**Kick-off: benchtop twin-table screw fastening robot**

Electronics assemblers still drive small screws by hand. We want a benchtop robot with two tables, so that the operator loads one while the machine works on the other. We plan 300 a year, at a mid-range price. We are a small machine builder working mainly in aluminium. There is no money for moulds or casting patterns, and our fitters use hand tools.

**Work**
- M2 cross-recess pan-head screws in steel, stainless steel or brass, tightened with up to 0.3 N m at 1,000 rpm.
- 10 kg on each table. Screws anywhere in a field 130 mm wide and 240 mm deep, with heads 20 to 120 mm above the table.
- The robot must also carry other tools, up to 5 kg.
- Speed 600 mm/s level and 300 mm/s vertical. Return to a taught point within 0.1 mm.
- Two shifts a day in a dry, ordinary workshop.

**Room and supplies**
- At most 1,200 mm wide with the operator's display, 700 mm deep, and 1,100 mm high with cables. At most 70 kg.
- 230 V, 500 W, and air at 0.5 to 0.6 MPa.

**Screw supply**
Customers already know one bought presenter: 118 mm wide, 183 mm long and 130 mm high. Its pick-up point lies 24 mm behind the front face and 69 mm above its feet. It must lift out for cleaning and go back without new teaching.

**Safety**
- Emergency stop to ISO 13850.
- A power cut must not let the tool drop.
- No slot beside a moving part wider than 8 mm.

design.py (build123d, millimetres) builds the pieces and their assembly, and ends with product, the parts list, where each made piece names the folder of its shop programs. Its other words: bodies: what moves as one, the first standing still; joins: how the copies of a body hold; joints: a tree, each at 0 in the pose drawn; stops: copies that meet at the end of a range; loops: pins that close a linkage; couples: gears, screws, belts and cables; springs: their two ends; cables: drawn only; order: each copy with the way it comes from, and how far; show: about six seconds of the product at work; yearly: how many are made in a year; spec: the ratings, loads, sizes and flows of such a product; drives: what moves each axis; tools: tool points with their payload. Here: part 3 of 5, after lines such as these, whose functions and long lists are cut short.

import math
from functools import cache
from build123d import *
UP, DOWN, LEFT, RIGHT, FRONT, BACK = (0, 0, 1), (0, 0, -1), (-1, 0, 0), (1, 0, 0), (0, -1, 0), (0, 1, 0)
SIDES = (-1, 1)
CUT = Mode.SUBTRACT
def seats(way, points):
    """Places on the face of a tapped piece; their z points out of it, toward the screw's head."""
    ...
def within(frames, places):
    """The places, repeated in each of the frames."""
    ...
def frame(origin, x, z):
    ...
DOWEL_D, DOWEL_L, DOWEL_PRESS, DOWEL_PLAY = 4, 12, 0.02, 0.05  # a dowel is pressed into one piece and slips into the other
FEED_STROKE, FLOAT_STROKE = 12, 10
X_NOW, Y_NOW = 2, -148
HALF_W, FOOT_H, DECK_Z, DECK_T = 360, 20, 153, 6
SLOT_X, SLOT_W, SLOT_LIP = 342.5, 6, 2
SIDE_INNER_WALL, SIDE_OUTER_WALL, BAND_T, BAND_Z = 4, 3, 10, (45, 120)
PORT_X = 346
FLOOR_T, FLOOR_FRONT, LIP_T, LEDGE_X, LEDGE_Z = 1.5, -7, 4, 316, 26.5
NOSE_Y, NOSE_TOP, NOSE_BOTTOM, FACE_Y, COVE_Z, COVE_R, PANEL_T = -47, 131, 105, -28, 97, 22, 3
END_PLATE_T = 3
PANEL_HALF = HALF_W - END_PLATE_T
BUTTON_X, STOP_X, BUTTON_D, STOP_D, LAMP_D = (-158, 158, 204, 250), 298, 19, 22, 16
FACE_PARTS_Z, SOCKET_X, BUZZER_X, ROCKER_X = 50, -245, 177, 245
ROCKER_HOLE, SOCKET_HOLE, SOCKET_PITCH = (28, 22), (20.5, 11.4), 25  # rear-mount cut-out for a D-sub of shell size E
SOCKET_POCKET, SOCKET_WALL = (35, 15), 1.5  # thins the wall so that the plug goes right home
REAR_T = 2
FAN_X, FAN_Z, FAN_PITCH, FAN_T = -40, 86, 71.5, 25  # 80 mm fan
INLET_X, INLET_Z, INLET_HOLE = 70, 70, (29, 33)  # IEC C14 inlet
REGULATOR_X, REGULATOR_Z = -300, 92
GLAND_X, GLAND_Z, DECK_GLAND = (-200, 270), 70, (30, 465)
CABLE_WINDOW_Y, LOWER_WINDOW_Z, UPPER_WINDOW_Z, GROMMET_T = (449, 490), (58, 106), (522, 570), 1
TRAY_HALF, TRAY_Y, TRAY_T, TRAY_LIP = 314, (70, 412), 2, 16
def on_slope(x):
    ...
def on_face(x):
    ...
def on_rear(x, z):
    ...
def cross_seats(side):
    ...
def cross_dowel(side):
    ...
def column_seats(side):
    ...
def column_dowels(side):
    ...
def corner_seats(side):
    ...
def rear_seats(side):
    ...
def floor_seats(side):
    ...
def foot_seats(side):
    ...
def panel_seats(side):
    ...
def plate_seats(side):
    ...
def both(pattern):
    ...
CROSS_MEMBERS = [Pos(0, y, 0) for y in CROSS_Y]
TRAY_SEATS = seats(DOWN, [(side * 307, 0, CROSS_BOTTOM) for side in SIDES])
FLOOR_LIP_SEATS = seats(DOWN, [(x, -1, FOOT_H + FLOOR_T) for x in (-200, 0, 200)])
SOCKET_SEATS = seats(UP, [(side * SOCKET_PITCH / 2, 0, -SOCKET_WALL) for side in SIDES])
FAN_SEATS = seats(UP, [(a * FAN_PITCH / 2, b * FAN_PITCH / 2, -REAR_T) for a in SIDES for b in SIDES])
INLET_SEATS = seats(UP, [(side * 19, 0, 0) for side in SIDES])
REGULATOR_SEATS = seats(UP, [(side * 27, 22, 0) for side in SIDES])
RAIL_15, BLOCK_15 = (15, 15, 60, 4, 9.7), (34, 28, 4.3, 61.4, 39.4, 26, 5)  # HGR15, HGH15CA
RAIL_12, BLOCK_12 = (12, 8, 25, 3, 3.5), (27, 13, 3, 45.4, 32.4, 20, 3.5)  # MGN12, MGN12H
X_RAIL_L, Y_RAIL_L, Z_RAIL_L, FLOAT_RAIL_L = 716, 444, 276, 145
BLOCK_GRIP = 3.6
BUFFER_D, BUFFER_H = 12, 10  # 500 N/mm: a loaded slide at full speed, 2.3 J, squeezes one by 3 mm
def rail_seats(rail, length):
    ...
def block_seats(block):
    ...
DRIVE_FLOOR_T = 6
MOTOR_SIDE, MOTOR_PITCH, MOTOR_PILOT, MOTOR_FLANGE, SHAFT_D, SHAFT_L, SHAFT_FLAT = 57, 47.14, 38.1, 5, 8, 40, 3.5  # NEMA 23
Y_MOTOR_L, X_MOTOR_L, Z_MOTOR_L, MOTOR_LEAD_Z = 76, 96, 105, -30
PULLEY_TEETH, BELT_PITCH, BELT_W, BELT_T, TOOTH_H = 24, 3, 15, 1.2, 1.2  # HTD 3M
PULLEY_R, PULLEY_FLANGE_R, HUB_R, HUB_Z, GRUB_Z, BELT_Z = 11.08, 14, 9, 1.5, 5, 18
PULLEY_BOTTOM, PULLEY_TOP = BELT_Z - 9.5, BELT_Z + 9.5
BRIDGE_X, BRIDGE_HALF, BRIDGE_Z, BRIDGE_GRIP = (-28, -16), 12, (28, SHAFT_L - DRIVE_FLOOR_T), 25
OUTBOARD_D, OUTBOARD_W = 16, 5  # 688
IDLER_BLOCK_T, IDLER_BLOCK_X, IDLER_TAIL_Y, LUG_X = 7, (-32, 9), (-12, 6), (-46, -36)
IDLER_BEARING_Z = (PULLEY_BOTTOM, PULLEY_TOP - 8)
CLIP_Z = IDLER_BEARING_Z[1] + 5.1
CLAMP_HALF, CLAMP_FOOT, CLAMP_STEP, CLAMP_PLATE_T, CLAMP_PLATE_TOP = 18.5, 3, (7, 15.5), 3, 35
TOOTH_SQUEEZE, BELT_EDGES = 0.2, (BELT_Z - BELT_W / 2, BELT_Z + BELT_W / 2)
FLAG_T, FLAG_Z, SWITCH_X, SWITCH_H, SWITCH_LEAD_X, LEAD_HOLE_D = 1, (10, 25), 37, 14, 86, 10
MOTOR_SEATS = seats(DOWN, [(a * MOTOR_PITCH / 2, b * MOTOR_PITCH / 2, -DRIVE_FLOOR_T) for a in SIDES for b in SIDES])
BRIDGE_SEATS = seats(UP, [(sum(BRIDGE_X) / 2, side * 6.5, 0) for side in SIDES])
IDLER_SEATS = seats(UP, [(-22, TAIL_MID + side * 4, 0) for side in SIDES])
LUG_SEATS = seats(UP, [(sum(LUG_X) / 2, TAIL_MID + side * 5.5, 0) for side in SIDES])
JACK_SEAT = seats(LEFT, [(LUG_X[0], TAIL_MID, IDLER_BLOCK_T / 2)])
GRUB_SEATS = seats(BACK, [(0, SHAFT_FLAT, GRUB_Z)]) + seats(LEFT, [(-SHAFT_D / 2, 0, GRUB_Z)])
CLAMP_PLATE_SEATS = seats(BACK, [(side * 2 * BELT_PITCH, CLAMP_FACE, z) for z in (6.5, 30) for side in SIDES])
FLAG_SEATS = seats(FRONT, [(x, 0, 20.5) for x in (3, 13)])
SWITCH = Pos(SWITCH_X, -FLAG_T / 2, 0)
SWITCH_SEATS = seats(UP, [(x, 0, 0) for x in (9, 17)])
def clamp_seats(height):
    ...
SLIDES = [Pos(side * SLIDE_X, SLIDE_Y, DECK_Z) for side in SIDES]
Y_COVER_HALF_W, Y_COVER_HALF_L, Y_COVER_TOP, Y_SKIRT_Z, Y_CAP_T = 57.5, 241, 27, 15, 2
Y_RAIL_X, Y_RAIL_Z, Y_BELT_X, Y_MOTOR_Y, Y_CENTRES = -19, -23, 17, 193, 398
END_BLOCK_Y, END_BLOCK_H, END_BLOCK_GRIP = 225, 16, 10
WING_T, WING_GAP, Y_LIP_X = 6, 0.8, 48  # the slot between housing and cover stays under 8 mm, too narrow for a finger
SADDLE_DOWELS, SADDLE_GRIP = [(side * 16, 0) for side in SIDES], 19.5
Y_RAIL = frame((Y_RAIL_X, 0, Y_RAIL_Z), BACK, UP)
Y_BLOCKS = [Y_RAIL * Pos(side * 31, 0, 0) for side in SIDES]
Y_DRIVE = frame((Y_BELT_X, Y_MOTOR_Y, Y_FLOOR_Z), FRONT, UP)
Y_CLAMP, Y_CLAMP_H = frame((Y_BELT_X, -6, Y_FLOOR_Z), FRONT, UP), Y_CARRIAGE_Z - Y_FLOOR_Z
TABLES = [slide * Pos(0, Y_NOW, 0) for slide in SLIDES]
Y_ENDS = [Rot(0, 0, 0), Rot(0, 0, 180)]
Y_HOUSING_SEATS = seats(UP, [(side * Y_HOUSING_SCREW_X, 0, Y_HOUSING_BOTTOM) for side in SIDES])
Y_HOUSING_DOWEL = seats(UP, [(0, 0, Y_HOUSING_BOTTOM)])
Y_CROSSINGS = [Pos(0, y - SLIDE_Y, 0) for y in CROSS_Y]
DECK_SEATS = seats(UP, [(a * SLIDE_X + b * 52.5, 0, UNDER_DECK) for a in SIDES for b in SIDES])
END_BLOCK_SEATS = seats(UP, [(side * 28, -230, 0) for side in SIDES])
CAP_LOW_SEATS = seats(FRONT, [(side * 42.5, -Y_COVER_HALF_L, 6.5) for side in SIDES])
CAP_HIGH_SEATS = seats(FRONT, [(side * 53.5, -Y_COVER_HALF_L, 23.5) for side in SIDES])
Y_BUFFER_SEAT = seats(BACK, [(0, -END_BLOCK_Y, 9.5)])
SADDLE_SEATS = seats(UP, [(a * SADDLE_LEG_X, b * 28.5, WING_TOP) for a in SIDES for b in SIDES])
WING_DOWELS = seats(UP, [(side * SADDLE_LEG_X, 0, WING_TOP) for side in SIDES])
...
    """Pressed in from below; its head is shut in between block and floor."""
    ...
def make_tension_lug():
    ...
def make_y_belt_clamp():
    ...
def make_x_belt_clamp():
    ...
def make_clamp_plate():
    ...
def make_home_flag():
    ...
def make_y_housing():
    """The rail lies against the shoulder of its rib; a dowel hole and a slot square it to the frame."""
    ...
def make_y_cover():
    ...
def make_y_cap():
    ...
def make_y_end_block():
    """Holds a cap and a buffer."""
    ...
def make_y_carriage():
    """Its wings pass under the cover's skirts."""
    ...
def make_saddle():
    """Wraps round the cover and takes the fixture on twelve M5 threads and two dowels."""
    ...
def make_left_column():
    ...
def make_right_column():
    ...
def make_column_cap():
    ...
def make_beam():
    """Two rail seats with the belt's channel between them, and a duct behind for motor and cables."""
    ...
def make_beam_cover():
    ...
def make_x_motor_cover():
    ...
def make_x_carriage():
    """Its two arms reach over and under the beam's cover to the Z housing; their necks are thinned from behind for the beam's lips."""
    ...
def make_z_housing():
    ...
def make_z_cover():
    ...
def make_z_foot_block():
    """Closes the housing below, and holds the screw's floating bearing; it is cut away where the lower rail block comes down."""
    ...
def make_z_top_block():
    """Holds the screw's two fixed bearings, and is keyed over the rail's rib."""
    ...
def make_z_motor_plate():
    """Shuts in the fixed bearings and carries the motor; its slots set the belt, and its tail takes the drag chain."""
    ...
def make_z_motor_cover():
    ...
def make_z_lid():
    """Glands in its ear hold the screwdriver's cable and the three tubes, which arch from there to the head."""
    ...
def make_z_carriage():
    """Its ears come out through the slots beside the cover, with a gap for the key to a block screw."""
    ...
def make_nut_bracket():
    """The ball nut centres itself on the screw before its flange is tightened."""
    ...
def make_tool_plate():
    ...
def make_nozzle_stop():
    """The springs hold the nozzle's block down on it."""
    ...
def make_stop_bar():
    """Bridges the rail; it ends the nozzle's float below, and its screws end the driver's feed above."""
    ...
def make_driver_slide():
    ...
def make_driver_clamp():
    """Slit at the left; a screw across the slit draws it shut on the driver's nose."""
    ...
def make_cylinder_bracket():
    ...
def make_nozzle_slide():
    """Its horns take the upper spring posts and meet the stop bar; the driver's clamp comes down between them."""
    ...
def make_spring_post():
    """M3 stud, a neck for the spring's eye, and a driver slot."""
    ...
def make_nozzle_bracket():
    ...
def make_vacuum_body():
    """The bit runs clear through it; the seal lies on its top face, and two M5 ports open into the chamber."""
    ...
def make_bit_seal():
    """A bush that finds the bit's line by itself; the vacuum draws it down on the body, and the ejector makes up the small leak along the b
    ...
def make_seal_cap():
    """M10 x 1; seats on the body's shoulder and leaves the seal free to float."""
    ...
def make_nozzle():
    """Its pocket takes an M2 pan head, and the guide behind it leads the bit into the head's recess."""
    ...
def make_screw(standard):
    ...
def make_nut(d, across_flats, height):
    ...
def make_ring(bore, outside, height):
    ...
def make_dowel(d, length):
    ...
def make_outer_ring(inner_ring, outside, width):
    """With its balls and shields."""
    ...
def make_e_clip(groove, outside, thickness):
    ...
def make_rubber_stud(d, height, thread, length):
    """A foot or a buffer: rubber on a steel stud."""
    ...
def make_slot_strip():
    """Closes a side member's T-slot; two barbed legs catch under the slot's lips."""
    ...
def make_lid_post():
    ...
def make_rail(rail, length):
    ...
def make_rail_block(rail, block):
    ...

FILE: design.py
def make_motor(length, stack, outlet=3):
    """Stator, end bells and encoder cap of a 57 mm stepper; the leads leave on -x."""
    face, w, notch = -DRIVE_FLOOR_T, MOTOR_SIDE / 2, 19
    corner = [(w, notch, 1), (notch, notch, 4), (notch, w, 1)]
    body = [*corner, *flipped(corner, -1)[::-1], *flipped(corner, -1, -1), *flipped(corner, 1, -1)[::-1]]
    with BuildPart() as part:
        slab(-w, w, -w, w, face - MOTOR_FLANGE, face, 4)
        prism("Z", face - stack, face - MOTOR_FLANGE, body)
        prism("Z", face - length, face - stack, flipped(body, 0.97, 0.97))
        rod(MOTOR_PILOT, face, face + 1.6)
        slab(-w - outlet, -w, -11, 11, MOTOR_LEAD_Z - 15, MOTOR_LEAD_Z + 5)
        drilled(MOTOR_SEATS, 5, 0, MOTOR_FLANGE)
        drilled([Location()], SHAFT_D + 0.06, face - length + 4, face + 2)
        drilled([Location()], 39.2, face - stack + 11.9, face - 11.9)
    return part.part


def make_rotor(length, stack):
    face = -DRIVE_FLOOR_T
    with BuildPart() as part:
        rod(SHAFT_D, face - length + 5, face + SHAFT_L)
        rod(38.8, face - stack + 12, face - 12)
        slab(-SHAFT_D, SHAFT_D, SHAFT_FLAT, SHAFT_D, 0, PULLEY_TOP, mode=CUT)
    return part.part


def toothed_rim():
    low, high = PULLEY_BOTTOM + 1.25, PULLEY_TOP - 1.25
    spun([(0, PULLEY_BOTTOM), (PULLEY_FLANGE_R, PULLEY_BOTTOM), (PULLEY_FLANGE_R, low - 0.4), (PULLEY_R, low), (PULLEY_R, high), (PULLEY_FLANGE_R, high + 0.4), (PULLEY_FLANGE_R, PULLEY_TOP), (0, PULLEY_TOP)])
    drilled([Rot(0, 0, 360 * k / PULLEY_TEETH) * Pos(PULLEY_R - 0.3, 0, 0) for k in range(PULLEY_TEETH)], 1.8, low + 0.3, high - 0.3)


def make_pulley():
    with BuildPart() as part:
        toothed_rim()
        rod(2 * HUB_R, HUB_Z, PULLEY_BOTTOM)
        drilled([Location()], SHAFT_D, HUB_Z, PULLEY_TOP)
        drilled(GRUB_SEATS, 4, -1, HUB_R)
    return part.part


def make_idler():
    with BuildPart() as part:
        toothed_rim()
        drilled([Location()], 14, PULLEY_BOTTOM, PULLEY_TOP)
        drilled([Location()], 15.99, PULLEY_BOTTOM, IDLER_BEARING_Z[0] + 5)
        drilled([Location()], 15.99, IDLER_BEARING_Z[1], PULLEY_TOP)
    return part.part


def make_belt(centres):
    """Drawn as its back, without teeth."""
    with BuildPart() as part:
        prism("Z", *BELT_EDGES, *(about(centres / 2, 0, centres + 2 * r, 2 * r, r) for r in (PULLEY_R + BELT_T, PULLEY_R)))
    return part.part


def make_home_switch():
    with BuildPart() as part:
        prism("X", -3, 3, symmetric([(6, 0), (6, SWITCH_H), (2, SWITCH_H), (2, 4)]))
        slab(3, 23, -4.5, 4.5, 0, 3)
        slab(20.5, 23, -3, 3, 3, 6)
        passed(SWITCH_SEATS, 3, 3)
    return part.part


def make_ball_screw():
    """Ends as for BK10 and BF10 supports; the ball track is not drawn."""
    foot, shoulder, hub, top = Z_FOOT_PAD, Z_PLATE_Z - 2 * FIXED_BEARING_W, Z_PLATE_TOP + 1, Z_PLATE_TOP + 29
    with BuildPart() as part:
        spun([(0, foot - 10), (3.6, foot - 10), (4, foot - 9.6), (4, foot - 8), (3.5, foot - 8), (3.5, foot - 7.05), (4, foot - 7.05), (4, foot), (SCREW_D / 2, foot),
              (SCREW_D / 2, shoulder), (5, shoulder), (5, hub), (4, hub), (4, top - 0.4), (3.6, top), (0, top)])
        slab(-SHAFT_D, SHAFT_D, -SHAFT_D, -SHAFT_FLAT, hub + 1, top, mode=CUT)
    return part.part


def make_ball_nut():
    seat = NUT_BRACKET_Z[0]
    with BuildPart() as part:
        rod(40, seat - NUT_FLANGE, seat)
        slab(-20, 20, -15, 15, seat - NUT_FLANGE, seat, mode=Mode.INTERSECT)
        rod(NUT_D - 0.02, seat, seat + 26)
        drilled([Location()], SCREW_D + 0.06, seat - NUT_FLANGE, seat + 26)
        passed(seen_from(SCREW, NUT_SEATS), 4, NUT_FLANGE)
    return part.part


def chain_cheeks(start, end, eyes, pins):
    """The outer half of a cheek has an eye, the inner half the pin for the next link's eye."""
    r, inner, outer = CHAIN_H / 2 - 0.2, CHAIN_INNER_W / 2, CHAIN_W / 2
    lap = (inner + outer) / 2
    for side in SIDES:
        prism("Y", side * inner, side * outer, rect(start, end, -r, r, r))
        eye_axes, pin_axes = (seats((0, side, 0), [(x, 0, 0) for x in places]) for places in (eyes, pins))
        for eye in eye_axes:
            spun([(0, inner), (r + 0.6, inner), (r + 0.6, lap + 0.05), (3.1, lap + 0.05), (3.1, outer), (0, outer)], [eye], CUT)
        for pin in pin_axes:
            spun([(3, lap - 0.05), (r + 0.6, lap - 0.05), (r + 0.6, outer), (0, outer), (0, outer - 0.3), (2.7, outer - 0.3), (3, outer - 0.6)], [pin], CUT)


def make_chain_link():
    r = CHAIN_H / 2 - 0.2
    with BuildPart() as part:
        chain_cheeks(-r, CHAIN_PITCH + r, [0], [CHAIN_PITCH])
        for side in SIDES:
            prism("Y", -CHAIN_INNER_W / 2 - 2, CHAIN_INNER_W / 2 + 2, about(CHAIN_PITCH / 2, side * (r - 1.1), 5, 2.2))
    return part.part


def make_chain_end(way):
    """The fixed end (-1) has pins, the moving end (1) eyes."""
    r = CHAIN_H / 2 - 0.2
    ends = sorted((-way * r, way * CHAIN_BRACKET_L))
    with BuildPart() as part:
        chain_cheeks(*ends, [0] if way > 0 else [], [] if way > 0 else [0])
        prism("Y", -CHAIN_W / 2, CHAIN_W / 2, rect(way * 15, way * CHAIN_BRACKET_L, -CHAIN_H / 2, 2 - CHAIN_H / 2))
        passed(chain_seats(way), 4, 2)
        for y in range(-16, 17, 8):  # the comb for cable ties
            slab(way * (CHAIN_BRACKET_L - 4), way * CHAIN_BRACKET_L, y - 1.5, y + 1.5, -CHAIN_H / 2, 2 - CHAIN_H / 2, mode=CUT)
    return part.part


def chain_links(x):
    """Where each link's eye lies (x, z) and its slope, with the cross slide at x."""
    def along(s):
        turn = min(max(s, 0) / CHAIN_R, math.pi)
        return Vector(bow + min(s, 0) + CHAIN_R * math.sin(turn) - max(s - math.pi * CHAIN_R, 0), CHAIN_LOW + CHAIN_R * (1 - math.cos(turn)))

    bow = (CHAIN_START + x + CHAIN_FOOT + CHAIN_LINKS * CHAIN_PITCH - math.pi * CHAIN_R) / 2
    for _ in range(4):
        s = CHAIN_START - bow
        pins = [along(s)]
        for _ in range(CHAIN_LINKS):
            for _ in range(4):
                s += CHAIN_PITCH - (along(s) - pins[-1]).length
            pins.append(along(s))
        bow += (x + CHAIN_FOOT - pins[-1].X) / 2
    return [(a.X, a.Y, abs(math.degrees(math.atan2(b.Y - a.Y, b.X - a.X)))) for a, b in zip(pins, pins[1:])]


def chain_bends(x):
    slopes = [0] + [slope for _, _, slope in chain_links(x)]
    return [after - before for before, after in zip(slopes, slopes[1:])]


# ---------------------------------------------------------------- head, bought

def make_screwdriver():
    """Case with motor, planetary gear and clutch; its torque ring shows below the clamp."""
    nose, r, seat = DRIVER_NOSE_D / 2, DRIVER_D / 2, DRIVER_CLAMP_Z[1]
    with BuildPart() as part:
        spun([(4.03, 52), (8, 52), (10.3, 55), (10.3, 70), (nose, 70), (nose, seat), (r - 2.5, seat), (r - 0.4, 100, 8), (r - 0.4, 103), (r - 1, 103), (r - 1, 104), (r, 104),
              (r, 259, 3), (10.5, 259), (10.5, 266, 1.5), (0, 266), (0, 96.1), (8.1, 96.1), (8.1, 89.9), (4.03, 89.9)])
        loft([Face(outline(rect(x0, x1, -y, y, y - 0.5))).moved(Pos(0, 0, z)) for z, x0, x1, y in ((222, -15, 14, 5), (231, -22, 15, 8), (246, -22, 20, 9), (258, -22, 20, 9))], ruled=True)
        drilled([Rot(0, 0, turn) * Pos(11.3, 0, 0) for turn in range(15, 360, 30)], 2.8, 54, 68)
        prism("Y", -1.5, 1.5, about(12, 261, 8, 10, 3.9), about(12, 262, 3, 3, 1.5))
        for side in SIDES:
            for z in (98, 101):
                slab(-3.5, 3.5, -r, 1.8 - r, z, z + 1.2, at=Rot(0, 0, side * 25), mode=CUT)
    return part.part


def make_driver_lever():
    with BuildPart() as part:
        prism("Y", -5, 5, [(-16.6, 224), (-20.5, 229), (-22, 200, 60), (-23.5, 174, 1), (-19.5, 174), (-16, 205)])
    return part.part


def make_driver_spindle():
    """Its quick chuck keys the bit by a flat and catches it in a groove."""
    with BuildPart() as part:
        spun([(0, 96), (8, 96), (8, 90), (4, 90), (4, 51.5), (5, 51.5), (5, 42), (2, 42), (2, 48), (1.6, 48.4), (1.6, 49.6), (2, 50), (2, BIT_Z[1]), (0, BIT_Z[1])])
        slab(1.2, 3, -2, 2, 56, BIT_Z[1])
    return part.part

def make_bit():
    r, slim, (tip, top) = BIT_D / 2, BIT_TIP_D / 2, BIT_Z
    with BuildPart() as part:
        spun([(0, tip), (0.4, tip), (slim, tip + 1.8), (slim, -23), (r, -22), (r, 48), (1.6, 48.4), (1.6, 49.6), (r, 50), (r, top), (0, top)])
        slab(1.2, 3, -2, 2, 56, top, mode=CUT)
        for turn in range(0, 360, 90):
            slab(0.3, 2, 0.3, 2, tip, tip + 4, at=Rot(0, 0, turn), mode=CUT)
    return part.part


def make_driver_collar():
    with BuildPart() as part:
        spun([(0, 266), (6, 266), (6, 268), (7.7, 268, 0.5), (7.7, 275, 0.5), (0, 275)])
    return part.part


def make_driver_plug():
    with BuildPart() as part:
        spun([(0, 275), (7, 275), (7, 298), (4.5, 308), (0, 308)])
    return part.part


PISTON_TOP = CYLINDER_Z[2] - CYLINDER_COVER - 2


def make_cylinder():
    """Stands on the bracket; its threaded nose, at the very end, goes through to the nut."""
    low, shoulder, top = CYLINDER_Z
    r, nose, barrel = CYLINDER_D / 2, CYLINDER_NOSE_D / 2, (shoulder + CYLINDER_COVER, top - CYLINDER_COVER)
    with BuildPart() as part:
        spun([(2.03, low), (nose - 0.5, low), (nose, low + 0.5), (nose, shoulder), (r, shoulder), (r, barrel[0]), (r - 0.5, barrel[0]), (r - 0.5, barrel[1]), (r, barrel[1]), (r, top, 1),
              (0, top), (0, PISTON_TOP), (5, PISTON_TOP), (5, PISTON_TOP - 37), (2.03, PISTON_TOP - 37)])
        drilled(seen_from(CYLINDER, CYLINDER_ELBOWS), 5, -3, 0)
    return part.part


def make_piston_rod():
    with BuildPart() as part:
        rod(4, ROD_END, PISTON_TOP - 7)
        rod(9.94, PISTON_TOP - 7, PISTON_TOP)
    return part.part


def make_floating_joint():
    """Lets the rod stand 0.5 off the slide's thread; drawn rigid."""
    top = FLOATING_JOINT_L
    with BuildPart() as part:
        spun([(0, -8), (2, -8), (2, 7), (4.5, 7), (5.5, 8.5), (5.5, 19), (4, 21), (3.5, 21), (3.5, top), (2, top), (2, top - 6.5), (0, top - 6.5)])
        prism("Z", 0, 3.2, hexagon(7))
    return part.part


def make_elbow(needle=False):
    """M5 stud, and a push-in mouth for 4 mm tube along x; a speed controller has a needle and its lock nut on top."""
    mouth = [frame((0, 0, ELBOW_REACH), UP, RIGHT)]
    with BuildPart() as part:
        spun([(0, -3), (2.5, -3), (2.5, 0), (3.8, 0), (3.8, 4), (4.5, 4), (4.5, ELBOW_REACH + 4.6, 2), (0, ELBOW_REACH + 4.6)])
        prism("Z", 0, 3.5, hexagon(8))
        spun([(0, 0), (4.2, 0), (4.2, ELBOW_LEG - 2.5), (3, ELBOW_LEG - 2.5), (3, ELBOW_LEG - 1), (4.5, ELBOW_LEG - 1), (4.5, ELBOW_LEG), (0, ELBOW_LEG)], mouth)
        if needle:
            prism("Z", ELBOW_REACH + 4, ELBOW_REACH + 7, hexagon(6))
            spun([(0, 0), (1.5, 0), (1.5, 2), (2.5, 2), (2.5, 5, 0.5), (0, 5)], [Pos(0, 0, ELBOW_REACH + 7)])
        drilled([Location()], 2.5, -3, ELBOW_REACH + 1.5)
        drilled(mouth, TUBE_D, 0, ELBOW_LEG)
    return part.part


def make_inline_filter():
    """With its clip and foot."""
    low, top = FILTER_Z
    with BuildPart() as part:
        spun([(0, low), (4.5, low), (4.5, low + 4), (8, low + 4), (11, low + 10, 5), (11, low + 19), (10.2, low + 19), (10.2, top - 11), (11, top - 11), (11, top - 6, 5), (7, top - 1), (4.5, top - 1), (4.5, top), (0, top)])
        for z, wide in ((low + 12, 0.6), (low + 19, 2), (top - 13, 2)):  # the lower cap's seam, and the seats of both sealing rings
            spun(rect(9.6, 11, z, z + wide), mode=CUT)
        slab(-4, 4, 8, -FILTER_Y, low + 22, low + 42)
        prism("Y", -FILTER_Y - 3, -FILTER_Y, symmetric([(12, low - 4, 3), (12, low + 4, 3), (4, low + 6), (4, low + 42)]))
        passed(seen_from(Pos(FILTER_X, FILTER_Y, 0), FILTER_SEATS), 3, 3)
        drilled([Location()], TUBE_D - TUBE_GRIP, low, top)
    return part.part


def make_y_fitting():
    low, top = Y_FITTING_Z
    branches, middle = [Pos(side * Y_BRANCH, 0, 0) for side in SIDES], low + 22
    with BuildPart() as part:
        spun([(0, middle - 5), (5, middle - 5), (5, top - 3), (3.5, top - 3), (3.5, top - 1.2), (5.3, top - 1.2), (5.3, top), (0, top)])
        spun([(0, low), (5.3, low), (5.3, low + 1.2), (3.5, low + 1.2), (3.5, low + 3), (5.4, low + 3), (5.4, middle + 2, 4), (0, middle + 2)], branches)
        slab(-Y_BRANCH, Y_BRANCH, -3.5, 3.5, middle - 9, middle + 2)
        drilled([Location()], TUBE_D - TUBE_GRIP, middle - 1, top)
        drilled(branches, TUBE_D, low, middle)
        drilled(seats(RIGHT, [(0, 0, middle - 0.5)]), 3, -Y_BRANCH, Y_BRANCH)
        drilled(seats(FRONT, [(0, 0, middle - 4.5)]), 3.2, -6, 6)
    return part.part


def make_nozzle_spring():
    """The coil as a tube, with an eye at each end round a post."""
    eye, span = (POST_NECK_D + SPRING_WIRE) / 2, POST_Z[1] - POST_Z[0]
    with BuildPart() as part:
        spun(rect(2.5 - SPRING_WIRE, 2.5, 3, span - 3))
        for end, way in ((0, 1), (span, -1)):
            spun(about(eye, 0, SPRING_WIRE, SPRING_WIRE, SPRING_WIRE / 2 - 0.01), seats(BACK, [(0, 0, end)]))
            rod(SPRING_WIRE - 0.1, 0, 3.5 * way, [Pos(way * (eye + 0.2), 0, end)])
    return part.part


# ---------------------------------------------------------------- presenter and screen, bought

HOPPER_Y, LID_Y, DISPLAY = (82, 150), (78, 154), (34, 112, 37, 40)
ESCAPEMENT_TOP = PRESENTER_STEP[1] + 3


def make_presenter_case():
    (wall, step), top, w, low = PRESENTER_STEP, PRESENTER_TOP, PRESENTER_HALF_W, CRADLE_BASE_T + 3

    def section(inset):
        back, high = PRESENTER_L - inset, top - inset
        return [(inset, low + inset, 2), (back, low + inset, 2), (back, high, 4), (wall + inset, high, 8), (wall + inset, step - inset, 4), (inset, step - inset, 4)]

    with BuildPart() as part:
        prism("X", -w, w, section(0))
        for side in SIDES:  # the seams of the side covers, and the slots for their tabs
            prism("X", side * (w - 1.7), side * (w - 1.2), section(-1), section(0.6), mode=CUT)
            for y, z0, z1 in ((0, 37, 49), (wall, 107, 129)):
                slab(side * (w - 3), side * (w - 1.2), y, y + 1.5, z0, z1, mode=CUT)
        rod(14, CRADLE_BASE_T, low, [Pos(side * 45, y, 0) for side in SIDES for y in (16, 168)])
        prism("Y", *HOPPER_Y, symmetric([(w - 6, top), (w - 6, step + 24), (10, step - 6)]), mode=CUT)
        slab(2 - w, w - 2, *LID_Y, top - 2, top, mode=CUT)
        prism("Y", wall - 5, HOPPER_Y[0], rect(-7, 9, step, step + 22, 0.5), mode=CUT)
        for side in SIDES:
            prism("Y", 0, 3, about(2 + side * 18, 50, 11, 6, 3), mode=CUT)
            rod(5, -3, -0.5, seats(FRONT, [(2 + side * 18, 0, 50)]))
            spun(rect(1, 3, -0.8, 0), seats((side, 0, 0), [(side * w, y, z) for y, z in ((14, 62), (84, 124), (168, 124), (168, 48))]), CUT)
            rod(8, top, top + 1.5, [Pos(side * 42, 170, 0)])
        slab(w, w + 12, 160, 178, 44, 64, 3)
    return part.part


def make_presenter_lid():
    w, top = PRESENTER_HALF_W - 2.3, PRESENTER_TOP
    with BuildPart() as part:
        slab(-w, w, LID_Y[0] + 0.3, LID_Y[1] - 0.3, top - 2, top)
        drilled([Pos(27, 124, top)], 12, -1, 0)
        slab(-1, 17, LID_Y[0] + 3, LID_Y[0] + 10, top, top + 1.5, 2)
    return part.part


def make_presenter_panel():
    """Three lamps over the counter's window, four keys under it."""
    x, z, wide, high = DISPLAY
    wall = PRESENTER_STEP[0]
    with BuildPart() as part:
        prism("Y", wall - 1, wall, about(x, z, wide, high, 1.5), about(x, z + 4.5, 24, 10))
        rod(3, 0, 0.8, seats(FRONT, [(x + k * 9, wall - 1, z + 13.5) for k in (-1, 0, 1)]))
        for side in SIDES:
            for drop in (7, 14):
                prism("Y", wall - 1.6, wall - 1, about(x + side * 12, z - drop, 7, 5, 1))
    return part.part


def make_presenter_counter():
    with BuildPart() as part:
        prism("Y", PRESENTER_STEP[0] - 0.8, PRESENTER_STEP[0], about(DISPLAY[0], DISPLAY[1] + 4.5, 24, 10))
    return part.part


def make_presenter_escapement():
    """Rail, holding plate and brush, the slide that isolates a screw, its sensor and its front stop."""
    step, top = PRESENTER_STEP[1], ESCAPEMENT_TOP
    with BuildPart() as part:
        slab(-29, 33, PICKUP_Y - 10, PICKUP_Y + 9, step, top, 4)
        slab(-12, 14, 4, PICKUP_Y - 10, step, step + 2)
        prism("X", -12, 14, [(-3, step - 12), (0, step - 12), (0, step), (4, step), (4, step + 2), (-3, step + 2, 2)])
        rod(5.5, 0, 2.5, seats(FRONT, [(1 + side * 8.5, -3, step - 6) for side in SIDES]))
        slab(-3, 3, PICKUP_Y + 9, HOPPER_Y[1] - 1, step, top)
        slab(-1.1, 1.1, PICKUP_Y - 1.1, HOPPER_Y[1] - 1, step + 0.5, top, mode=CUT)
        prism("Y", PICKUP_Y + 14, HOPPER_Y[0] + 6, [(2, step), (8, step), (8, step + 15), (-1, step + 15), (-1, step + 21), (-5, step + 21), (-5, top + 2), (3.5, top + 2), (3.5, top), (2, top)])
        rod(3, HOPPER_Y[0], HOPPER_Y[0] + 45, seats(BACK, [(-3, 0, step + 18.5)]))
        slab(-4, -2, HOPPER_Y[0] + 15, HOPPER_Y[0] + 43, top + 2.5, step + 18.5)
        for side in SIDES:
            slab(side * 22 - 5, side * 22 + 5, 5, PICKUP_Y - 9, step, top + 2, 1)
        rod(3, top, top + 13, [Pos(-20, PICKUP_Y + 5, 0)])
    return part.part


def screen_outline(inset):
    w, h, corner = SCREEN_W / 2 - inset, SCREEN_H / 2 - inset, max(22 - inset, 6)
    return [(w, -h, corner), (w - SCREEN_WAIST, 0, 800), (w, h, corner), (0, h - SCREEN_WAIST, 1500), (-w, h, corner), (SCREEN_WAIST - w, 0, 800), (-w, -h, corner), (0, SCREEN_WAIST - h, 1500)]


SCREEN_WINDOW = (SCREEN_W - 48, SCREEN_H - 60)


def make_screen_housing():
    """Waisted on all four sides; the panel lies in a bevelled recess."""
    wide, high = SCREEN_WINDOW
    with BuildPart() as part:
        prism("Z", 0, SCREEN_D, screen_outline(0))
        fillet(part.edges().group_by(Axis.Z)[-1], 6)
        fillet(part.edges().group_by(Axis.Z)[0], 4)
        loft([Face(outline(about(0, 0, wide + more, high + more, r))).moved(Pos(0, 0, z)) for z, more, r in ((SCREEN_D - 7, 4, 5), (SCREEN_D, 18, 12))], mode=CUT)
        prism("Z", 10, SCREEN_D - 7, about(0, 0, wide - 12, high - 12, 3), mode=CUT)
        drilled(SCREEN_SEATS, 4, -8, 0)
    return part.part


def make_touch_panel():
    wide, high = SCREEN_WINDOW
    with BuildPart() as part:
        prism("Z", SCREEN_D - 7, SCREEN_D - 3, about(0, 0, wide, high, 4))
        prism("Z", 14, SCREEN_D - 7, about(0, 0, wide - 12.4, high - 12.4, 3))
        prism("Z", SCREEN_D - 4, SCREEN_D - 3, about(0, 0, 162, 96), mode=CUT)
    return part.part


# ---------------------------------------------------------------- panel parts and electrics, bought

PANEL_PART_L = 32


def barrel(d):
    return [(0, -PANEL_PART_L), (d / 2 - 2, -PANEL_PART_L), (d / 2 - 2, -20), (d / 2, -20), (d / 2, 0)]


def make_button(ringed):
    with BuildPart() as part:
        spun([*barrel(BUTTON_D), (11, 0), (11, 0.6), (9, 2), (0, 2)])
        spun(rect(6.3, 7.5 if ringed else 6.6, 0.8, 2), mode=CUT)
    return part.part


def make_stop_button():
    with BuildPart() as part:
        spun([(0, -20), (STOP_D / 2, -20), (STOP_D / 2, 1), (13.5, 1), (13.5, 7), (10, 7), (10, 12), (14.5, 12, 1), (14.5, 20.5, 2.5), (7, 22, 40), (0, 22)])
        slab(-7, 7, -7, 7, -45, -20, 1)
    return part.part


def make_lamp():
    with BuildPart() as part:
        spun([*barrel(LAMP_D), (10, 0), (10, 3), (9.3, 3), (9.3, 7.5, 1.5), (0, 7.5)])
    return part.part


def make_buzzer():
    with BuildPart() as part:
        spun([*barrel(LAMP_D), (9.5, 0), (9.5, 6), (8.7, 6), (8.7, 11, 1.5), (0, 11)])
        drilled([Pos(0, k * 4.5, 11) for k in (-1, 0, 1)], 1.8, -2, 0)
    return part.part


def make_mains_switch():
    """Two sprung barbs catch behind the panel."""
    w, h = ROCKER_HOLE[0] / 2 - 0.1, ROCKER_HOLE[1] / 2 - 0.1
    with BuildPart() as part:
        slab(-15.5, 15.5, -12.5, 12.5, 0, 2.5, 1)
        slab(-w, w, -h, h, -24, 0, 1.6)
        for side in SIDES:
            prism("Y", -5, 5, flipped([(w, -PANEL_T), (w + 0.6, -PANEL_T), (w, -9)], side))
        slab(-11.5, 11.5, -8.5, 8.5, -1, 2.5, mode=CUT)
    return part.part


def make_mains_rocker():
    with BuildPart() as part:
        prism("Y", -8.3, 8.3, [(-11.3, -1), (11.3, -1), (11.3, 7, 0.5), (0, 3.2, 20), (-11.3, 3)])
    return part.part


DE9_SHELL, DE9_INSERT, DE9_HOOD, DE9_REACH = (16.4, 7.9), (15.4, 6.9), (19, 10.6), 6  # D-sub, shell size E


def make_pendant_socket():
    flange = -SOCKET_WALL
    with BuildPart() as part:
        prism("Z", flange - 1, flange, about(0, 0, 30.8, 12.5, 1.5), d_shape(*DE9_INSERT))
        prism("Z", flange, flange + DE9_REACH, d_shape(*DE9_SHELL), d_shape(*DE9_INSERT))
        prism("Z", flange - 4, flange - 1, d_shape(*DE9_HOOD), d_shape(*DE9_SHELL))
        prism("Z", flange - 5, flange - 4, d_shape(*DE9_HOOD), d_shape(*DE9_INSERT))
        rod(5, -6, -1, SOCKET_SEATS)
        drilled(SOCKET_SEATS, 3, -6, 0)
    return part.part


def make_pendant_contacts():
    flange, face = -SOCKET_WALL, DE9_REACH + 0.2 - SOCKET_WALL
    with BuildPart() as part:
        prism("Z", -14, face, d_shape(*DE9_INSERT))
        prism("Z", flange - 4, flange - 1, d_shape(*DE9_SHELL))
        drilled([Pos(k * 1.385, 1.42 * (-1) ** k, face) for k in range(-4, 5)], 1.1, -5, 0)
    return part.part


def make_inlet():
    w, h = INLET_HOLE[0] / 2 - 0.2, INLET_HOLE[1] / 2 - 0.2
    with BuildPart() as part:
        prism("Z", 0, 3, symmetric([(w + 1, -h - 2, 3), (27, 0, 5), (w + 1, h + 2, 3)]))
        slab(-w, w, -h, h, -42, 0, 2.5)
        slab(-12, 12, -3, 13, -13, 3, 2, mode=CUT)
        slab(-12, 12, -14, -6, 2, 3, mode=CUT)
        for x, y in ((-7, 3), (0, 7), (7, 3)):
            slab(x - 1, x + 1, y - 2, y + 2, -13, -1)
        passed(INLET_SEATS, 3, 3)
    return part.part


def make_fan():
    with BuildPart() as part:
        prism("Z", -REAR_T - FAN_T, -REAR_T, about(0, 0, 80, 80, 4), about(0, 0, 76, 76, 38))
        rod(32, -REAR_T - FAN_T, -REAR_T - 3)
        for turn in range(45, 360, 90):
            slab(14, 40, -1.5, 1.5, -REAR_T - FAN_T, -REAR_T - 22.5, at=Rot(0, 0, turn))
        for turn in range(0, 7):
            slab(14, 35.5, -10, 10, -0.6, 0.6, at=Pos(0, 0, -REAR_T - 12) * Rot(0, 0, turn * 360 / 7) * Rot(45, 0, 0))
        drilled(FAN_SEATS, 4.3, -FAN_T, 0)
    return part.part


REGULATOR_AXIS = 26


def make_regulator():
    """Knob above, bowl below, gauge outward."""
    upright = seats(BACK, [(0, 0, REGULATOR_AXIS)])
    with BuildPart() as part:
        slab(-33, 33, -14, 29, 0, 2, 4)
        slab(-20, 20, -14, 14, 2, REGULATOR_AXIS + 20, 3)
        spun([(0, -64), (4, -64), (4, -56), (16, -52, 8), (16, -14), (17, -14), (17, 24), (13, 24), (13, 46, 3), (0, 46)], upright)
        spun([(0, 46), (6, 46), (6, 52), (20, 52, 3), (20, 76), (18, 76), (18, 74), (0, 74)])
        rod(12, -30, 30, seats(RIGHT, [(0, 0, REGULATOR_AXIS)]))
        passed(REGULATOR_SEATS, 4, 2)
    return part.part


TERMINAL_TOP = 20


def terminal(size, k):
    """Where the k-th plug stands on a unit's front step."""
    return Pos(size[0] / 2 - 14 - 24 * k, 7 - size[1] / 2, TERMINAL_TOP)


def footed(size, height):
    """A unit's body with an ear at each end."""
    length, width, _ = size
    slab(-length / 2, length / 2, -width / 2, width / 2, 0, height)
    slab(-length / 2 - 10, length / 2 + 10, -10, 10, 0, EAR_T, 3)
    passed(ear_seats(size), 4, EAR_T)


def make_cased_unit(size, plugs):
    """A drive or a supply: a vented case, with keyed plugs on its front step."""
    length, width, height = size
    with BuildPart() as part:
        footed(size, 10)
        slab(-length / 2, length / 2, 14 - width / 2, width / 2, 10, height)
        for k in range(plugs):
            slab(-10, 10, -5, 5, -10, 0, at=terminal(size, k))
        for y in range(22, width - 5, 8):
            slab(8 - length / 2, length / 2 - 8, y - width / 2, y + 3 - width / 2, height - 2, height, mode=CUT)
    return part.part


def make_relay():
    """A row of terminals along each edge."""
    with BuildPart() as part:
        footed(RELAY_SIZE, RELAY_SIZE[2])
        for side in SIDES:
            slab(-RELAY_SIZE[0] / 2, RELAY_SIZE[0] / 2, side * 20, side * 21, RELAY_SIZE[2] - 3, RELAY_SIZE[2], mode=CUT)
    return part.part


def make_terminal_block():
    with BuildPart() as part:
        footed(TERMINAL_SIZE, TERMINAL_SIZE[2])
        for x in range(-15, 16, 10):
            slab(x - 0.5, x + 0.5, -TERMINAL_SIZE[1] / 2, TERMINAL_SIZE[1] / 2, TERMINAL_SIZE[2] - 6, TERMINAL_SIZE[2], mode=CUT)
    return part.part


MANIFOLD_PORTS = seats(BACK, [(x, MANIFOLD_SIZE[1] / 2 + 6, 8) for x in (-21, -7, 7, 21)])
EJECTOR_PORTS = [Pos(x, 0, EJECTOR_SIZE[2] + 4) for x in (-26, -10)]


def make_valve_block():
    with BuildPart() as part:
        footed(MANIFOLD_SIZE, MANIFOLD_SIZE[2])
        for side in SIDES:
            slab(side * 14 - 8, side * 14 + 8, -36, 24, MANIFOLD_SIZE[2], MANIFOLD_SIZE[2] + 19, 1)
        rod(11, -6, 0, MANIFOLD_PORTS)
    return part.part


def make_ejector():
    with BuildPart() as part:
        footed(EJECTOR_SIZE, EJECTOR_SIZE[2])
        rod(10, -4, 0, EJECTOR_PORTS)
        slab(6, 33, -9, 9, EJECTOR_SIZE[2], EJECTOR_SIZE[2] + 4, 1)
    return part.part


# ---------------------------------------------------------------- where the copies lie

def raised(places, grip):
    return [place * Pos(0, 0, grip) for place in places]


def span(ends):
    return ends[1] - ends[0]


BELT_DRIVES = [*within(SLIDES, [Y_DRIVE]), BEAM * X_DRIVE]
IDLERS = [place * Pos(centres, 0, 0) for place, centres in zip(BELT_DRIVES, (Y_CENTRES, Y_CENTRES, X_CENTRES))]
MOTORS = [*within(BELT_DRIVES[:2], [Rot(0, 0, 90)]), BELT_DRIVES[2], Z_UNIT * Z_MOTOR]
PULLEYS = [*MOTORS[:3], MOTORS[3] * HUB_UP, Z_UNIT * SCREW * Pos(0, 0, Z_PLATE_TOP) * Rot(0, 0, 180) * HUB_UP]
OUTBOARD_BEARINGS = raised(BELT_DRIVES, BRIDGE_Z[1] - OUTBOARD_W)
CLAMPS = [*within(TABLES, [Y_CLAMP]), CROSS_SLIDE * X_CLAMP]
FLAGS = [*CLAMPS, Z_UNIT * Z_FLAG]
SWITCHES = [*within(BELT_DRIVES, [SWITCH]), Z_UNIT * Z_SWITCH]
RAIL_BLOCKS = [*within(TABLES, Y_BLOCKS), *within([CROSS_SLIDE], X_BLOCKS), *within([Z_UNIT], Z_BLOCKS)]
FLOAT_BLOCKS = within([HEAD], [NOZZLE_BLOCK, DRIVER_BLOCK])
SLIDE_ENDS = within(SLIDES, Y_ENDS)
DRIVER = HEAD * BIT
FILTER = HEAD * Pos(FILTER_X, FILTER_Y, 0)
ELBOWS = within([HEAD], NOZZLE_ELBOWS + CYLINDER_ELBOWS)
BUTTONS, STOP = [on_slope(x) for x in BUTTON_X], on_slope(STOP_X)
FAN, INLET, REGULATOR = on_rear(FAN_X, FAN_Z), on_rear(INLET_X, INLET_Z), on_rear(REGULATOR_X, REGULATOR_Z)
GLANDS = [*(on_rear(x, GLAND_Z) for x in GLAND_X), Pos(*DECK_GLAND, DECK_Z), *within([Z_UNIT], LID_GLANDS)]
EARTHS = EARTH_SEATS + BOND_SEATS
BUFFERS = [*within(SLIDE_ENDS, Y_BUFFER_SEAT), *within([BEAM], both(x_buffer_seat)), *within([Z_UNIT], Z_BUFFER_SEATS)]
FIXED_BEARINGS = [Z_UNIT * SCREW * Pos(0, 0, Z_PLATE_Z - n * FIXED_BEARING_W) for n in (2, 1)]
FLOATING_BEARING = Z_UNIT * SCREW * Pos(0, 0, Z_FOOT_PAD - 7)
LEAD_BUSHES = [*within(BELT_DRIVES, [Pos(SWITCH_LEAD_X, 0, 0)]), *within([Z_UNIT], Z_LEAD_SEAT)]
COLUMN_WINDOWS = [frame((side * HALF_W, sum(CABLE_WINDOW_Y) / 2, sum(window) / 2), BACK, (-side, 0, 0)) for side in SIDES for window in (LOWER_WINDOW_Z, UPPER_WINDOW_Z)]
BEAM_WELL = BEAM * Pos(sum(BEAM_TOP_HOLE[:2]) / 2, sum(BEAM_TOP_HOLE[2:]) / 2, BEAM_HALF_H)
Z_WINDOW = Z_UNIT * frame((sum(Z_BOX_WINDOW[:2]) / 2, Z_BOX_Y, sum(Z_BOX_WINDOW[2:]) / 2), RIGHT, BACK)
CHAIN = [Pos(x, CHAIN_Y, z) * Rot(0, -slope, 0) for x, z, slope in chain_links(X_NOW)]
IDLER_BEARINGS = within(IDLERS, [Pos(0, 0, z) for z in IDLER_BEARING_Z])
DOWELS = [(host, place * Pos(0, 0, -depth)) for host, places, depth in (
    ("Beam-1", within([BEAM], both(beam_dowels)), DOWEL_L / 2),
    ("X carriage-1", within([Z_UNIT], Z_HOUSING_DOWELS), DOWEL_L / 2),
    *((f"Cross member-{k}", within([member], both(cross_dowel)), DOWEL_L / 2) for k, member in enumerate(CROSS_MEMBERS, 1)),
    *((f"Cross member-{k}", within(SLIDES, within([Y_CROSSINGS[k - 1]], Y_HOUSING_DOWEL)), DOWEL_L / 2) for k in (1, 3)),
    *((f"Y carriage-{k}", within([table], WING_DOWELS), WING_T) for k, table in enumerate(TABLES, 1)),
    ("Z carriage-1", within([HEAD], TOOL_PLATE_DOWELS), span(Z_EAR_Y))) for place in places]  # each with the piece that it is pressed into


def in_head(places, grip):
    return raised(within([HEAD], places), grip)


def in_z_unit(places, grip):
    return raised(within([Z_UNIT], places), grip)


# Screws on the moving bodies, all set screws and the bearing lock nut go in with medium thread lock
SCREWS = {
    "Frame screw": ("ISO4762 M6x16", raised(both(lambda side: within(CROSS_MEMBERS, cross_seats(side))), SIDE_INNER_WALL)),
    "Column screw": ("ISO4762 M6x16", raised(both(lambda side: column_seats(side) + within([BEAM], beam_seats(side))), COLUMN_WALL)),
    "Corner screw": ("ISO4762 M5x25", raised(both(corner_seats), 15)),
    "Rear panel screw": ("ISO7380 M5x12", raised(both(rear_seats), REAR_T)),
    "Floor screw": ("ISO7380 M4x6", raised(both(floor_seats) + FLOOR_LIP_SEATS, FLOOR_T)),
    "Tray screw": ("ISO7380 M4x10", raised(within(CROSS_MEMBERS, TRAY_SEATS), TRAY_T)),
    "Unit screw": ("ISO7380 M4x6", raised(UNIT_SEATS, EAR_T)),
    "Earth stud": ("ISO7380 M4x12", [seat * Pos(0, 0, wall) for seat, wall in zip(over(EARTH_SEATS), EARTH_WALLS)]),
    "Bond screw": ("ISO7380 M4x6", raised(BOND_SEATS, 2 * LUG_T)),
    "Board screw": ("ISO7045 M3x6", raised(within([BOARD], BOARD_SEATS), BOARD_T)),
    "End plate screw": ("ISO7380 M4x10", raised(both(lambda side: panel_seats(side) + plate_seats(side)), END_PLATE_T)),
    "Deck screw": ("ISO10642 M4x12", raised(within(CROSS_MEMBERS, DECK_SEATS), DECK_T)),
    "Socket screw": ("ISO7045 M3x6", raised(within([on_face(SOCKET_X)], SOCKET_SEATS), SOCKET_WALL)),
    "Fan screw": ("ISO7380 M4x35", raised(within([FAN], FAN_SEATS), REAR_T)),
    "Inlet screw": ("ISO7045 M3x8", raised(within([INLET], INLET_SEATS), 3)),
    "Regulator screw": ("ISO7380 M4x6", raised(within([REGULATOR], REGULATOR_SEATS), 2)),
    "Housing screw": ("ISO4762 M5x16", raised(within(SLIDES, within(Y_CROSSINGS, Y_HOUSING_SEATS)), DRIVE_FLOOR_T)),
    "Rail screw": ("ISO4762 M4x16", raised([*within(within(SLIDES, [Y_RAIL]), rail_seats(RAIL_15, Y_RAIL_L)), *within(within([BEAM], X_RAILS), rail_seats(RAIL_15, X_RAIL_L)),
                                            *within([Z_UNIT * Z_RAIL], rail_seats(RAIL_15, Z_RAIL_L))], RAIL_15[4])),
    "Block screw": ("ISO4762 M4x8", raised(within(RAIL_BLOCKS, block_seats(BLOCK_15)), BLOCK_GRIP)),
    "Motor screw": ("ISO4762 M4x10", raised(within(MOTORS, MOTOR_SEATS), MOTOR_FLANGE)),
    "Pulley set screw": ("ISO4026 M4x5", raised(within(PULLEYS, GRUB_SEATS), 5)),
    "Bridge screw": ("ISO4762 M4x30", raised(within(BELT_DRIVES, BRIDGE_SEATS), BRIDGE_GRIP)),
    "Idler screw": ("ISO7380 M4x12", raised(within(IDLERS, IDLER_SEATS), IDLER_BLOCK_T)),
    "Lug screw": ("ISO7380 M3x12", raised(within(IDLERS, LUG_SEATS), IDLER_BLOCK_T)),
    "Jack screw": ("ISO4026 M4x16", raised(within(IDLERS, JACK_SEAT), 16 + LUG_X[0] - IDLER_BLOCK_X[0])),
    "Clamp screw": ("ISO4762 M4x10", raised([clamp * seat for clamp, height in zip(CLAMPS, (Y_CLAMP_H, Y_CLAMP_H, X_CLAMP_H)) for seat in clamp_seats(height)], BLOCK_GRIP)),
    "Clamp plate screw": ("ISO10642 M3x8", raised(within(CLAMPS, CLAMP_PLATE_SEATS), CLAMP_PLATE_T)),
    "Flag screw": ("ISO7380 M3x5", raised(within(FLAGS, FLAG_SEATS), FLAG_T)),
    "Switch screw": ("ISO4762 M3x8", raised(within(SWITCHES, SWITCH_SEATS), 3)),
    "End block screw": ("ISO4762 M4x16", raised(within(SLIDE_ENDS, END_BLOCK_SEATS), END_BLOCK_GRIP)),
    "Y cap screw": ("ISO7045 M3x8", raised(within(SLIDE_ENDS, CAP_LOW_SEATS + CAP_HIGH_SEATS), Y_CAP_T)),
    "Saddle screw": ("ISO4762 M3x25", raised(within(TABLES, SADDLE_SEATS), SADDLE_GRIP)),
    "Column cap screw": ("ISO7045 M3x8", raised(within(COLUMN_CAPS, COLUMN_CAP_SEATS), COLUMN_CAP_T)),
    "Beam cover screw": ("ISO7045 M3x16", raised(within([BEAM], both(beam_cover_seats)), COLUMN_Y[0] - BEAM_Y - BEAM_COVER_CROWN)),

    "Motor cover screw": ("ISO7380 M3x6", raised(within([BEAM * X_COVER], X_COVER_SEATS) + within([Z_UNIT], Z_BOX_SEATS), THIN_SHEET)),
    "Z housing screw": ("ISO10642 M5x16", in_z_unit(Z_HOUSING_SEATS, Z_BACK_T)),
    "Z block screw": ("ISO10642 M4x12", in_z_unit(Z_END_SEATS, Z_BACK_T)),
    "Z cover screw": ("ISO10642 M3x8", in_z_unit(Z_COVER_SEATS, Z_COVER_T)),
    "Z plate screw": ("ISO4762 M4x12", in_z_unit(Z_PLATE_SEATS, DRIVE_FLOOR_T)),
    "Lid screw": ("ISO7380 M4x8", in_z_unit(LID_POST_SEATS, Z_HEIGHT + LID_T - Z_PLATE_TOP)),
    "Ball nut screw": ("ISO4762 M4x16", in_z_unit(NUT_SEATS, NUT_FLANGE)),
    "Nut bracket screw": ("ISO4762 M4x10", in_z_unit(NUT_BRACKET_SEATS, BLOCK_GRIP)),
    "Tool plate screw": ("ISO4762 M5x10", in_head(TOOL_PLATE_SEATS, 3)),
    "Float rail screw": ("ISO4762 M3x10", in_head(within([FLOAT_RAIL], rail_seats(RAIL_12, FLOAT_RAIL_L)), RAIL_12[4])),
    "Float block screw": ("ISO4762 M3x8", raised(within(FLOAT_BLOCKS, block_seats(BLOCK_12)), 5)),
    "Stop bar screw": ("ISO4762 M3x12", in_head(NOZZLE_STOP_SEATS + STOP_BAR_SEATS, 7)),
    "Feed stop screw": ("ISO4762 M4x12", in_head(STOP_SCREW_SEATS, DRIVER_SLIDE_Z[1] - FEED_STROKE - 4 - STOP_BAR_Z[1])),
    "Nozzle bracket screw": ("ISO4762 M3x12", in_head(NOZZLE_BRACKET_SEATS, 6)),
    "Pinch screw": ("ISO4762 M3x16", in_head(PINCH_SEAT, 7 + SLIT_W / 2)),
    "Driver clamp screw": ("ISO10642 M4x16", in_head(DRIVER_CLAMP_SEATS, SLIDE_T)),
    "Head bracket screw": ("ISO4762 M3x8", in_head(CYLINDER_BRACKET_SEATS, BRACKET_T) + in_head(FILTER_SEATS, 3)),
    "Body set screw": ("ISO4026 M4x6", in_head(BODY_GRUB_SEAT, 6)),
    "Cradle screw": ("ISO4762 M5x20", raised(within(CROSS_MEMBERS[1:], CRADLE_SEATS), DECK_T + 4.5)),
    "Cradle side screw": ("ISO10642 M3x16", raised(within([CRADLE], within(CRADLE_SIDES, CRADLE_SIDE_SEATS)), CRADLE_BASE_T)),
    "Cradle front screw": ("ISO4762 M4x16", raised(within([CRADLE], within(CRADLE_SIDES, CRADLE_FRONT_SEAT)), CRADLE_FRONT_T)),
    "Presenter set screw": ("ISO4026 M4x8", raised(within([CRADLE], both(lambda side: seats((side, 0, 0), [(side * PRESENTER_HALF_W, y, z) for y, z in CRADLE_GRUBS]))), 8)),
    "Presenter stop screw": ("ISO4026 M4x10", raised(within([CRADLE], CRADLE_STOPS), 10)),
    "Screen screw": ("ISO4762 M4x10", raised(SCREEN_BRACKET_SEATS + within([SCREEN], SCREEN_SEATS), SCREEN_BRACKET_T)),
    "Chain screw": ("ISO7380 M4x6", raised(CHAIN_FIXED_SEATS + CHAIN_MOVING_SEATS, 2)),
}


def placed(piece, places):
    return [place * piece for place in places]


def screws(name):
    return placed(make_screw(SCREWS[name][0]), SCREWS[name][1])


if __name__ == "__main__":
    end_plate = make_end_plate()
    assembly = Compound(children=[
        Location() * make_left_side_member(),  # Left side member-1
        Location() * make_right_side_member(),  # Right side member-1
        *placed(make_cross_member(), CROSS_MEMBERS),  # Cross member
        Location() * make_deck(),  # Deck-1
        Location() * make_front_panel(),  # Front panel-1
        *placed(end_plate, [Pos(-HALF_W, 0, 0), Pos(PANEL_HALF, 0, 0)]),  # End plate
        *placed(make_corner_block(), [Pos(side * PORT_X, 0, 0) for side in SIDES]),  # Corner block
        Location() * make_rear_panel(),  # Rear panel-1
        Location() * make_floor(),  # Floor-1
        Location() * make_tray(),  # Tray-1
        *placed(make_rubber_stud(28, FOOT_H, 8, BAND_T), both(foot_seats)),  # Foot
        *placed(make_slot_strip(), [Pos(side * SLOT_X, 0, DECK_Z) for side in SIDES]),  # Slot strip

        *placed(make_y_housing(), SLIDES),  # Y housing
        *placed(make_y_cover(), SLIDES),  # Y cover
        *placed(make_y_cap(), SLIDE_ENDS),  # Y cap
        *placed(make_y_end_block(), SLIDE_ENDS),  # Y end block
        *placed(make_y_carriage(), TABLES),  # Y carriage
        *placed(make_saddle(), TABLES),  # Saddle
        *placed(make_rail(RAIL_15, Y_RAIL_L), within(SLIDES, [Y_RAIL])),  # Y rail
        *placed(make_motor(Y_MOTOR_L, 56), MOTORS[:2]),  # Y motor
        *placed(make_rotor(Y_MOTOR_L, 56), MOTORS[:2]),  # Y rotor
        *placed(make_belt(Y_CENTRES), BELT_DRIVES[:2]),  # Y belt
        *placed(make_y_belt_clamp(), CLAMPS[:2]),  # Y belt clamp

        *placed(make_rail_block(RAIL_15, BLOCK_15), RAIL_BLOCKS),  # Rail block
        *placed(make_pulley(), PULLEYS),  # Pulley
        *placed(make_pulley_bridge(), BELT_DRIVES),  # Pulley bridge
        *placed(make_ring(SHAFT_D, 10.6, OUTBOARD_W), OUTBOARD_BEARINGS),  # Outboard inner ring
        *placed(make_outer_ring(10.6, OUTBOARD_D, OUTBOARD_W), OUTBOARD_BEARINGS),  # Outboard outer ring
        *placed(make_idler(), IDLERS),  # Idler
        *placed(make_idler_block(), IDLERS),  # Idler block
        *placed(make_idler_axle(), IDLERS),  # Idler axle
        *placed(make_ring(5, 8.5, 5), IDLER_BEARINGS),  # Idler inner ring
        *placed(make_outer_ring(8.5, 16, 5), IDLER_BEARINGS),  # Idler outer ring
        *placed(make_ring(5.1, 8, IDLER_BEARING_Z[1] - IDLER_BEARING_Z[0] - 5), raised(IDLERS, IDLER_BEARING_Z[0] + 5)),  # Idler spacer
        *placed(make_e_clip(4, 9, 0.7), raised(IDLERS, CLIP_Z + 0.03)),  # Idler clip
        *placed(make_tension_lug(), IDLERS),  # Tension lug
        *placed(make_clamp_plate(), CLAMPS),  # Clamp plate
        *placed(make_home_flag(), FLAGS),  # Home flag
        *placed(make_home_switch(), SWITCHES),  # Home switch
        *placed(make_rubber_stud(BUFFER_D, BUFFER_H, 4, 8), BUFFERS),  # Buffer

        Location() * make_left_column(),  # Left column-1
        Location() * make_right_column(),  # Right column-1
        *placed(make_column_cap(), COLUMN_CAPS),  # Column cap
        *placed(make_dowel(5, 16), raised(both(column_dowels), -8)),  # Column dowel
        *placed(make_dowel(DOWEL_D, DOWEL_L), [place for _, place in DOWELS]),  # Dowel
        BEAM * make_beam(),  # Beam-1
        BEAM * make_beam_cover(),  # Beam cover-1
        *placed(make_rail(RAIL_15, X_RAIL_L), within([BEAM], X_RAILS)),  # X rail
        MOTORS[2] * make_motor(X_MOTOR_L, 76),  # X motor-1
        MOTORS[2] * make_rotor(X_MOTOR_L, 76),  # X rotor-1
        BELT_DRIVES[2] * make_belt(X_CENTRES),  # X belt-1
        CLAMPS[2] * make_x_belt_clamp(),  # X belt clamp-1
        BEAM * X_COVER * make_x_motor_cover(),  # X motor cover-1
        CROSS_SLIDE * make_x_carriage(),  # X carriage-1
        CHAIN_FIXED_END * make_chain_end(-1),  # Chain fixed end-1
        *placed(make_chain_link(), CHAIN),  # Chain link
        CHAIN_MOVING_END * make_chain_end(1),  # Chain moving end-1

        Z_UNIT * make_z_housing(),  # Z housing-1
        Z_UNIT * make_z_cover(),  # Z cover-1
        Z_UNIT * make_z_foot_block(),  # Z foot block-1
        Z_UNIT * make_z_top_block(),  # Z top block-1
        Z_UNIT * make_z_motor_plate(),  # Z motor plate-1
        Z_UNIT * make_z_motor_cover(),  # Z motor cover-1
        Z_UNIT * make_z_lid(),  # Z lid-1
        *placed(make_lid_post(), in_z_unit(LID_POST_SEATS, 0)),  # Lid post
        Z_UNIT * Z_RAIL * make_rail(RAIL_15, Z_RAIL_L),  # Z rail-1
        MOTORS[3] * make_motor(Z_MOTOR_L, 56, 11),  # Z motor-1
        MOTORS[3] * make_rotor(Z_MOTOR_L, 56),  # Z rotor-1
        Z_UNIT * Z_DRIVE * Pos(0, 0, HUB_Z + PULLEY_TOP - 2 * BELT_Z) * make_belt(Z_CENTRES),  # Z belt-1
        Z_UNIT * SCREW * make_ball_screw(),  # Ball screw-1
        Z_UNIT * SCREW * make_ball_nut(),  # Ball nut-1
        *placed(make_ring(10, 15.1, FIXED_BEARING_W), FIXED_BEARINGS),  # Fixed inner ring
        *placed(make_outer_ring(15.1, FIXED_BEARING_D, FIXED_BEARING_W), FIXED_BEARINGS),  # Fixed outer ring
        FIXED_BEARINGS[0] * Pos(0, 0, -BEARING_SHIM_T) * make_ring(19, FIXED_BEARING_D, BEARING_SHIM_T),  # Bearing shim-1
        Z_UNIT * SCREW * Pos(0, 0, Z_PLATE_Z) * make_nut(10, 16, 5),  # Bearing lock nut-1
        FLOATING_BEARING * make_ring(8, 12.5, 7),  # Floating inner ring-1
        FLOATING_BEARING * make_outer_ring(12.5, 22, 7),  # Floating outer ring-1
        FLOATING_BEARING * Pos(0, 0, -0.98) * make_e_clip(7, 14, 0.9),  # Floating clip-1
        Z_UNIT * make_nut_bracket(),  # Nut bracket-1
        Z_UNIT * make_z_carriage(),  # Z carriage-1

        HEAD * make_tool_plate(),  # Tool plate-1
        HEAD * FLOAT_RAIL * make_rail(RAIL_12, FLOAT_RAIL_L),  # Float rail-1
        *placed(make_rail_block(RAIL_12, BLOCK_12), FLOAT_BLOCKS),  # Float block
        HEAD * make_nozzle_stop(),  # Nozzle stop-1
        HEAD * make_stop_bar(),  # Stop bar-1
        *placed(make_nut(4, 7, 3.2), in_head(STOP_SCREW_SEATS, 0)),  # Feed stop nut
        HEAD * make_driver_slide(),  # Driver slide-1
        HEAD * make_driver_clamp(),  # Driver clamp-1
        DRIVER * make_screwdriver(),  # Screwdriver-1
        DRIVER * make_driver_lever(),  # Screwdriver lever-1
        DRIVER * make_driver_collar(),  # Screwdriver collar-1
        DRIVER * make_driver_plug(),  # Screwdriver plug-1
        DRIVER * make_driver_spindle(),  # Screwdriver spindle-1
        DRIVER * make_bit(),  # Bit-1
        HEAD * make_cylinder_bracket(),  # Cylinder bracket-1
        HEAD * CYLINDER * make_cylinder(),  # Feed cylinder-1
        HEAD * CYLINDER * make_piston_rod(),  # Piston rod-1
        HEAD * ROD_SEAT[0] * make_floating_joint(),  # Floating joint-1
        HEAD * ROD_SEAT[0] * Pos(0, 0, FLOATING_JOINT_L) * make_nut(4, 7, ROD_NUT_H),  # Rod nut-1
        HEAD * CYLINDER * Pos(0, 0, CYLINDER_Z[1] - BRACKET_T - CYLINDER_NUT_H) * make_nut(CYLINDER_NOSE_D, 13, CYLINDER_NUT_H),  # Cylinder nut-1
        HEAD * make_nozzle_slide(),  # Nozzle slide-1
        *placed(make_spring_post(), in_head(LOW_POST_SEATS + HIGH_POST_SEATS, 0)),  # Spring post
        *placed(make_nozzle_spring(), [HEAD * Pos(side * SPRING_X, -POST_REACH, POST_Z[0]) for side in SIDES]),  # Nozzle spring
        HEAD * make_nozzle_bracket(),  # Nozzle bracket-1
        DRIVER * make_vacuum_body(),  # Vacuum body-1
        DRIVER * make_bit_seal(),  # Bit seal-1
        DRIVER * make_seal_cap(),  # Seal cap-1
        DRIVER * make_nozzle(),  # Nozzle-1
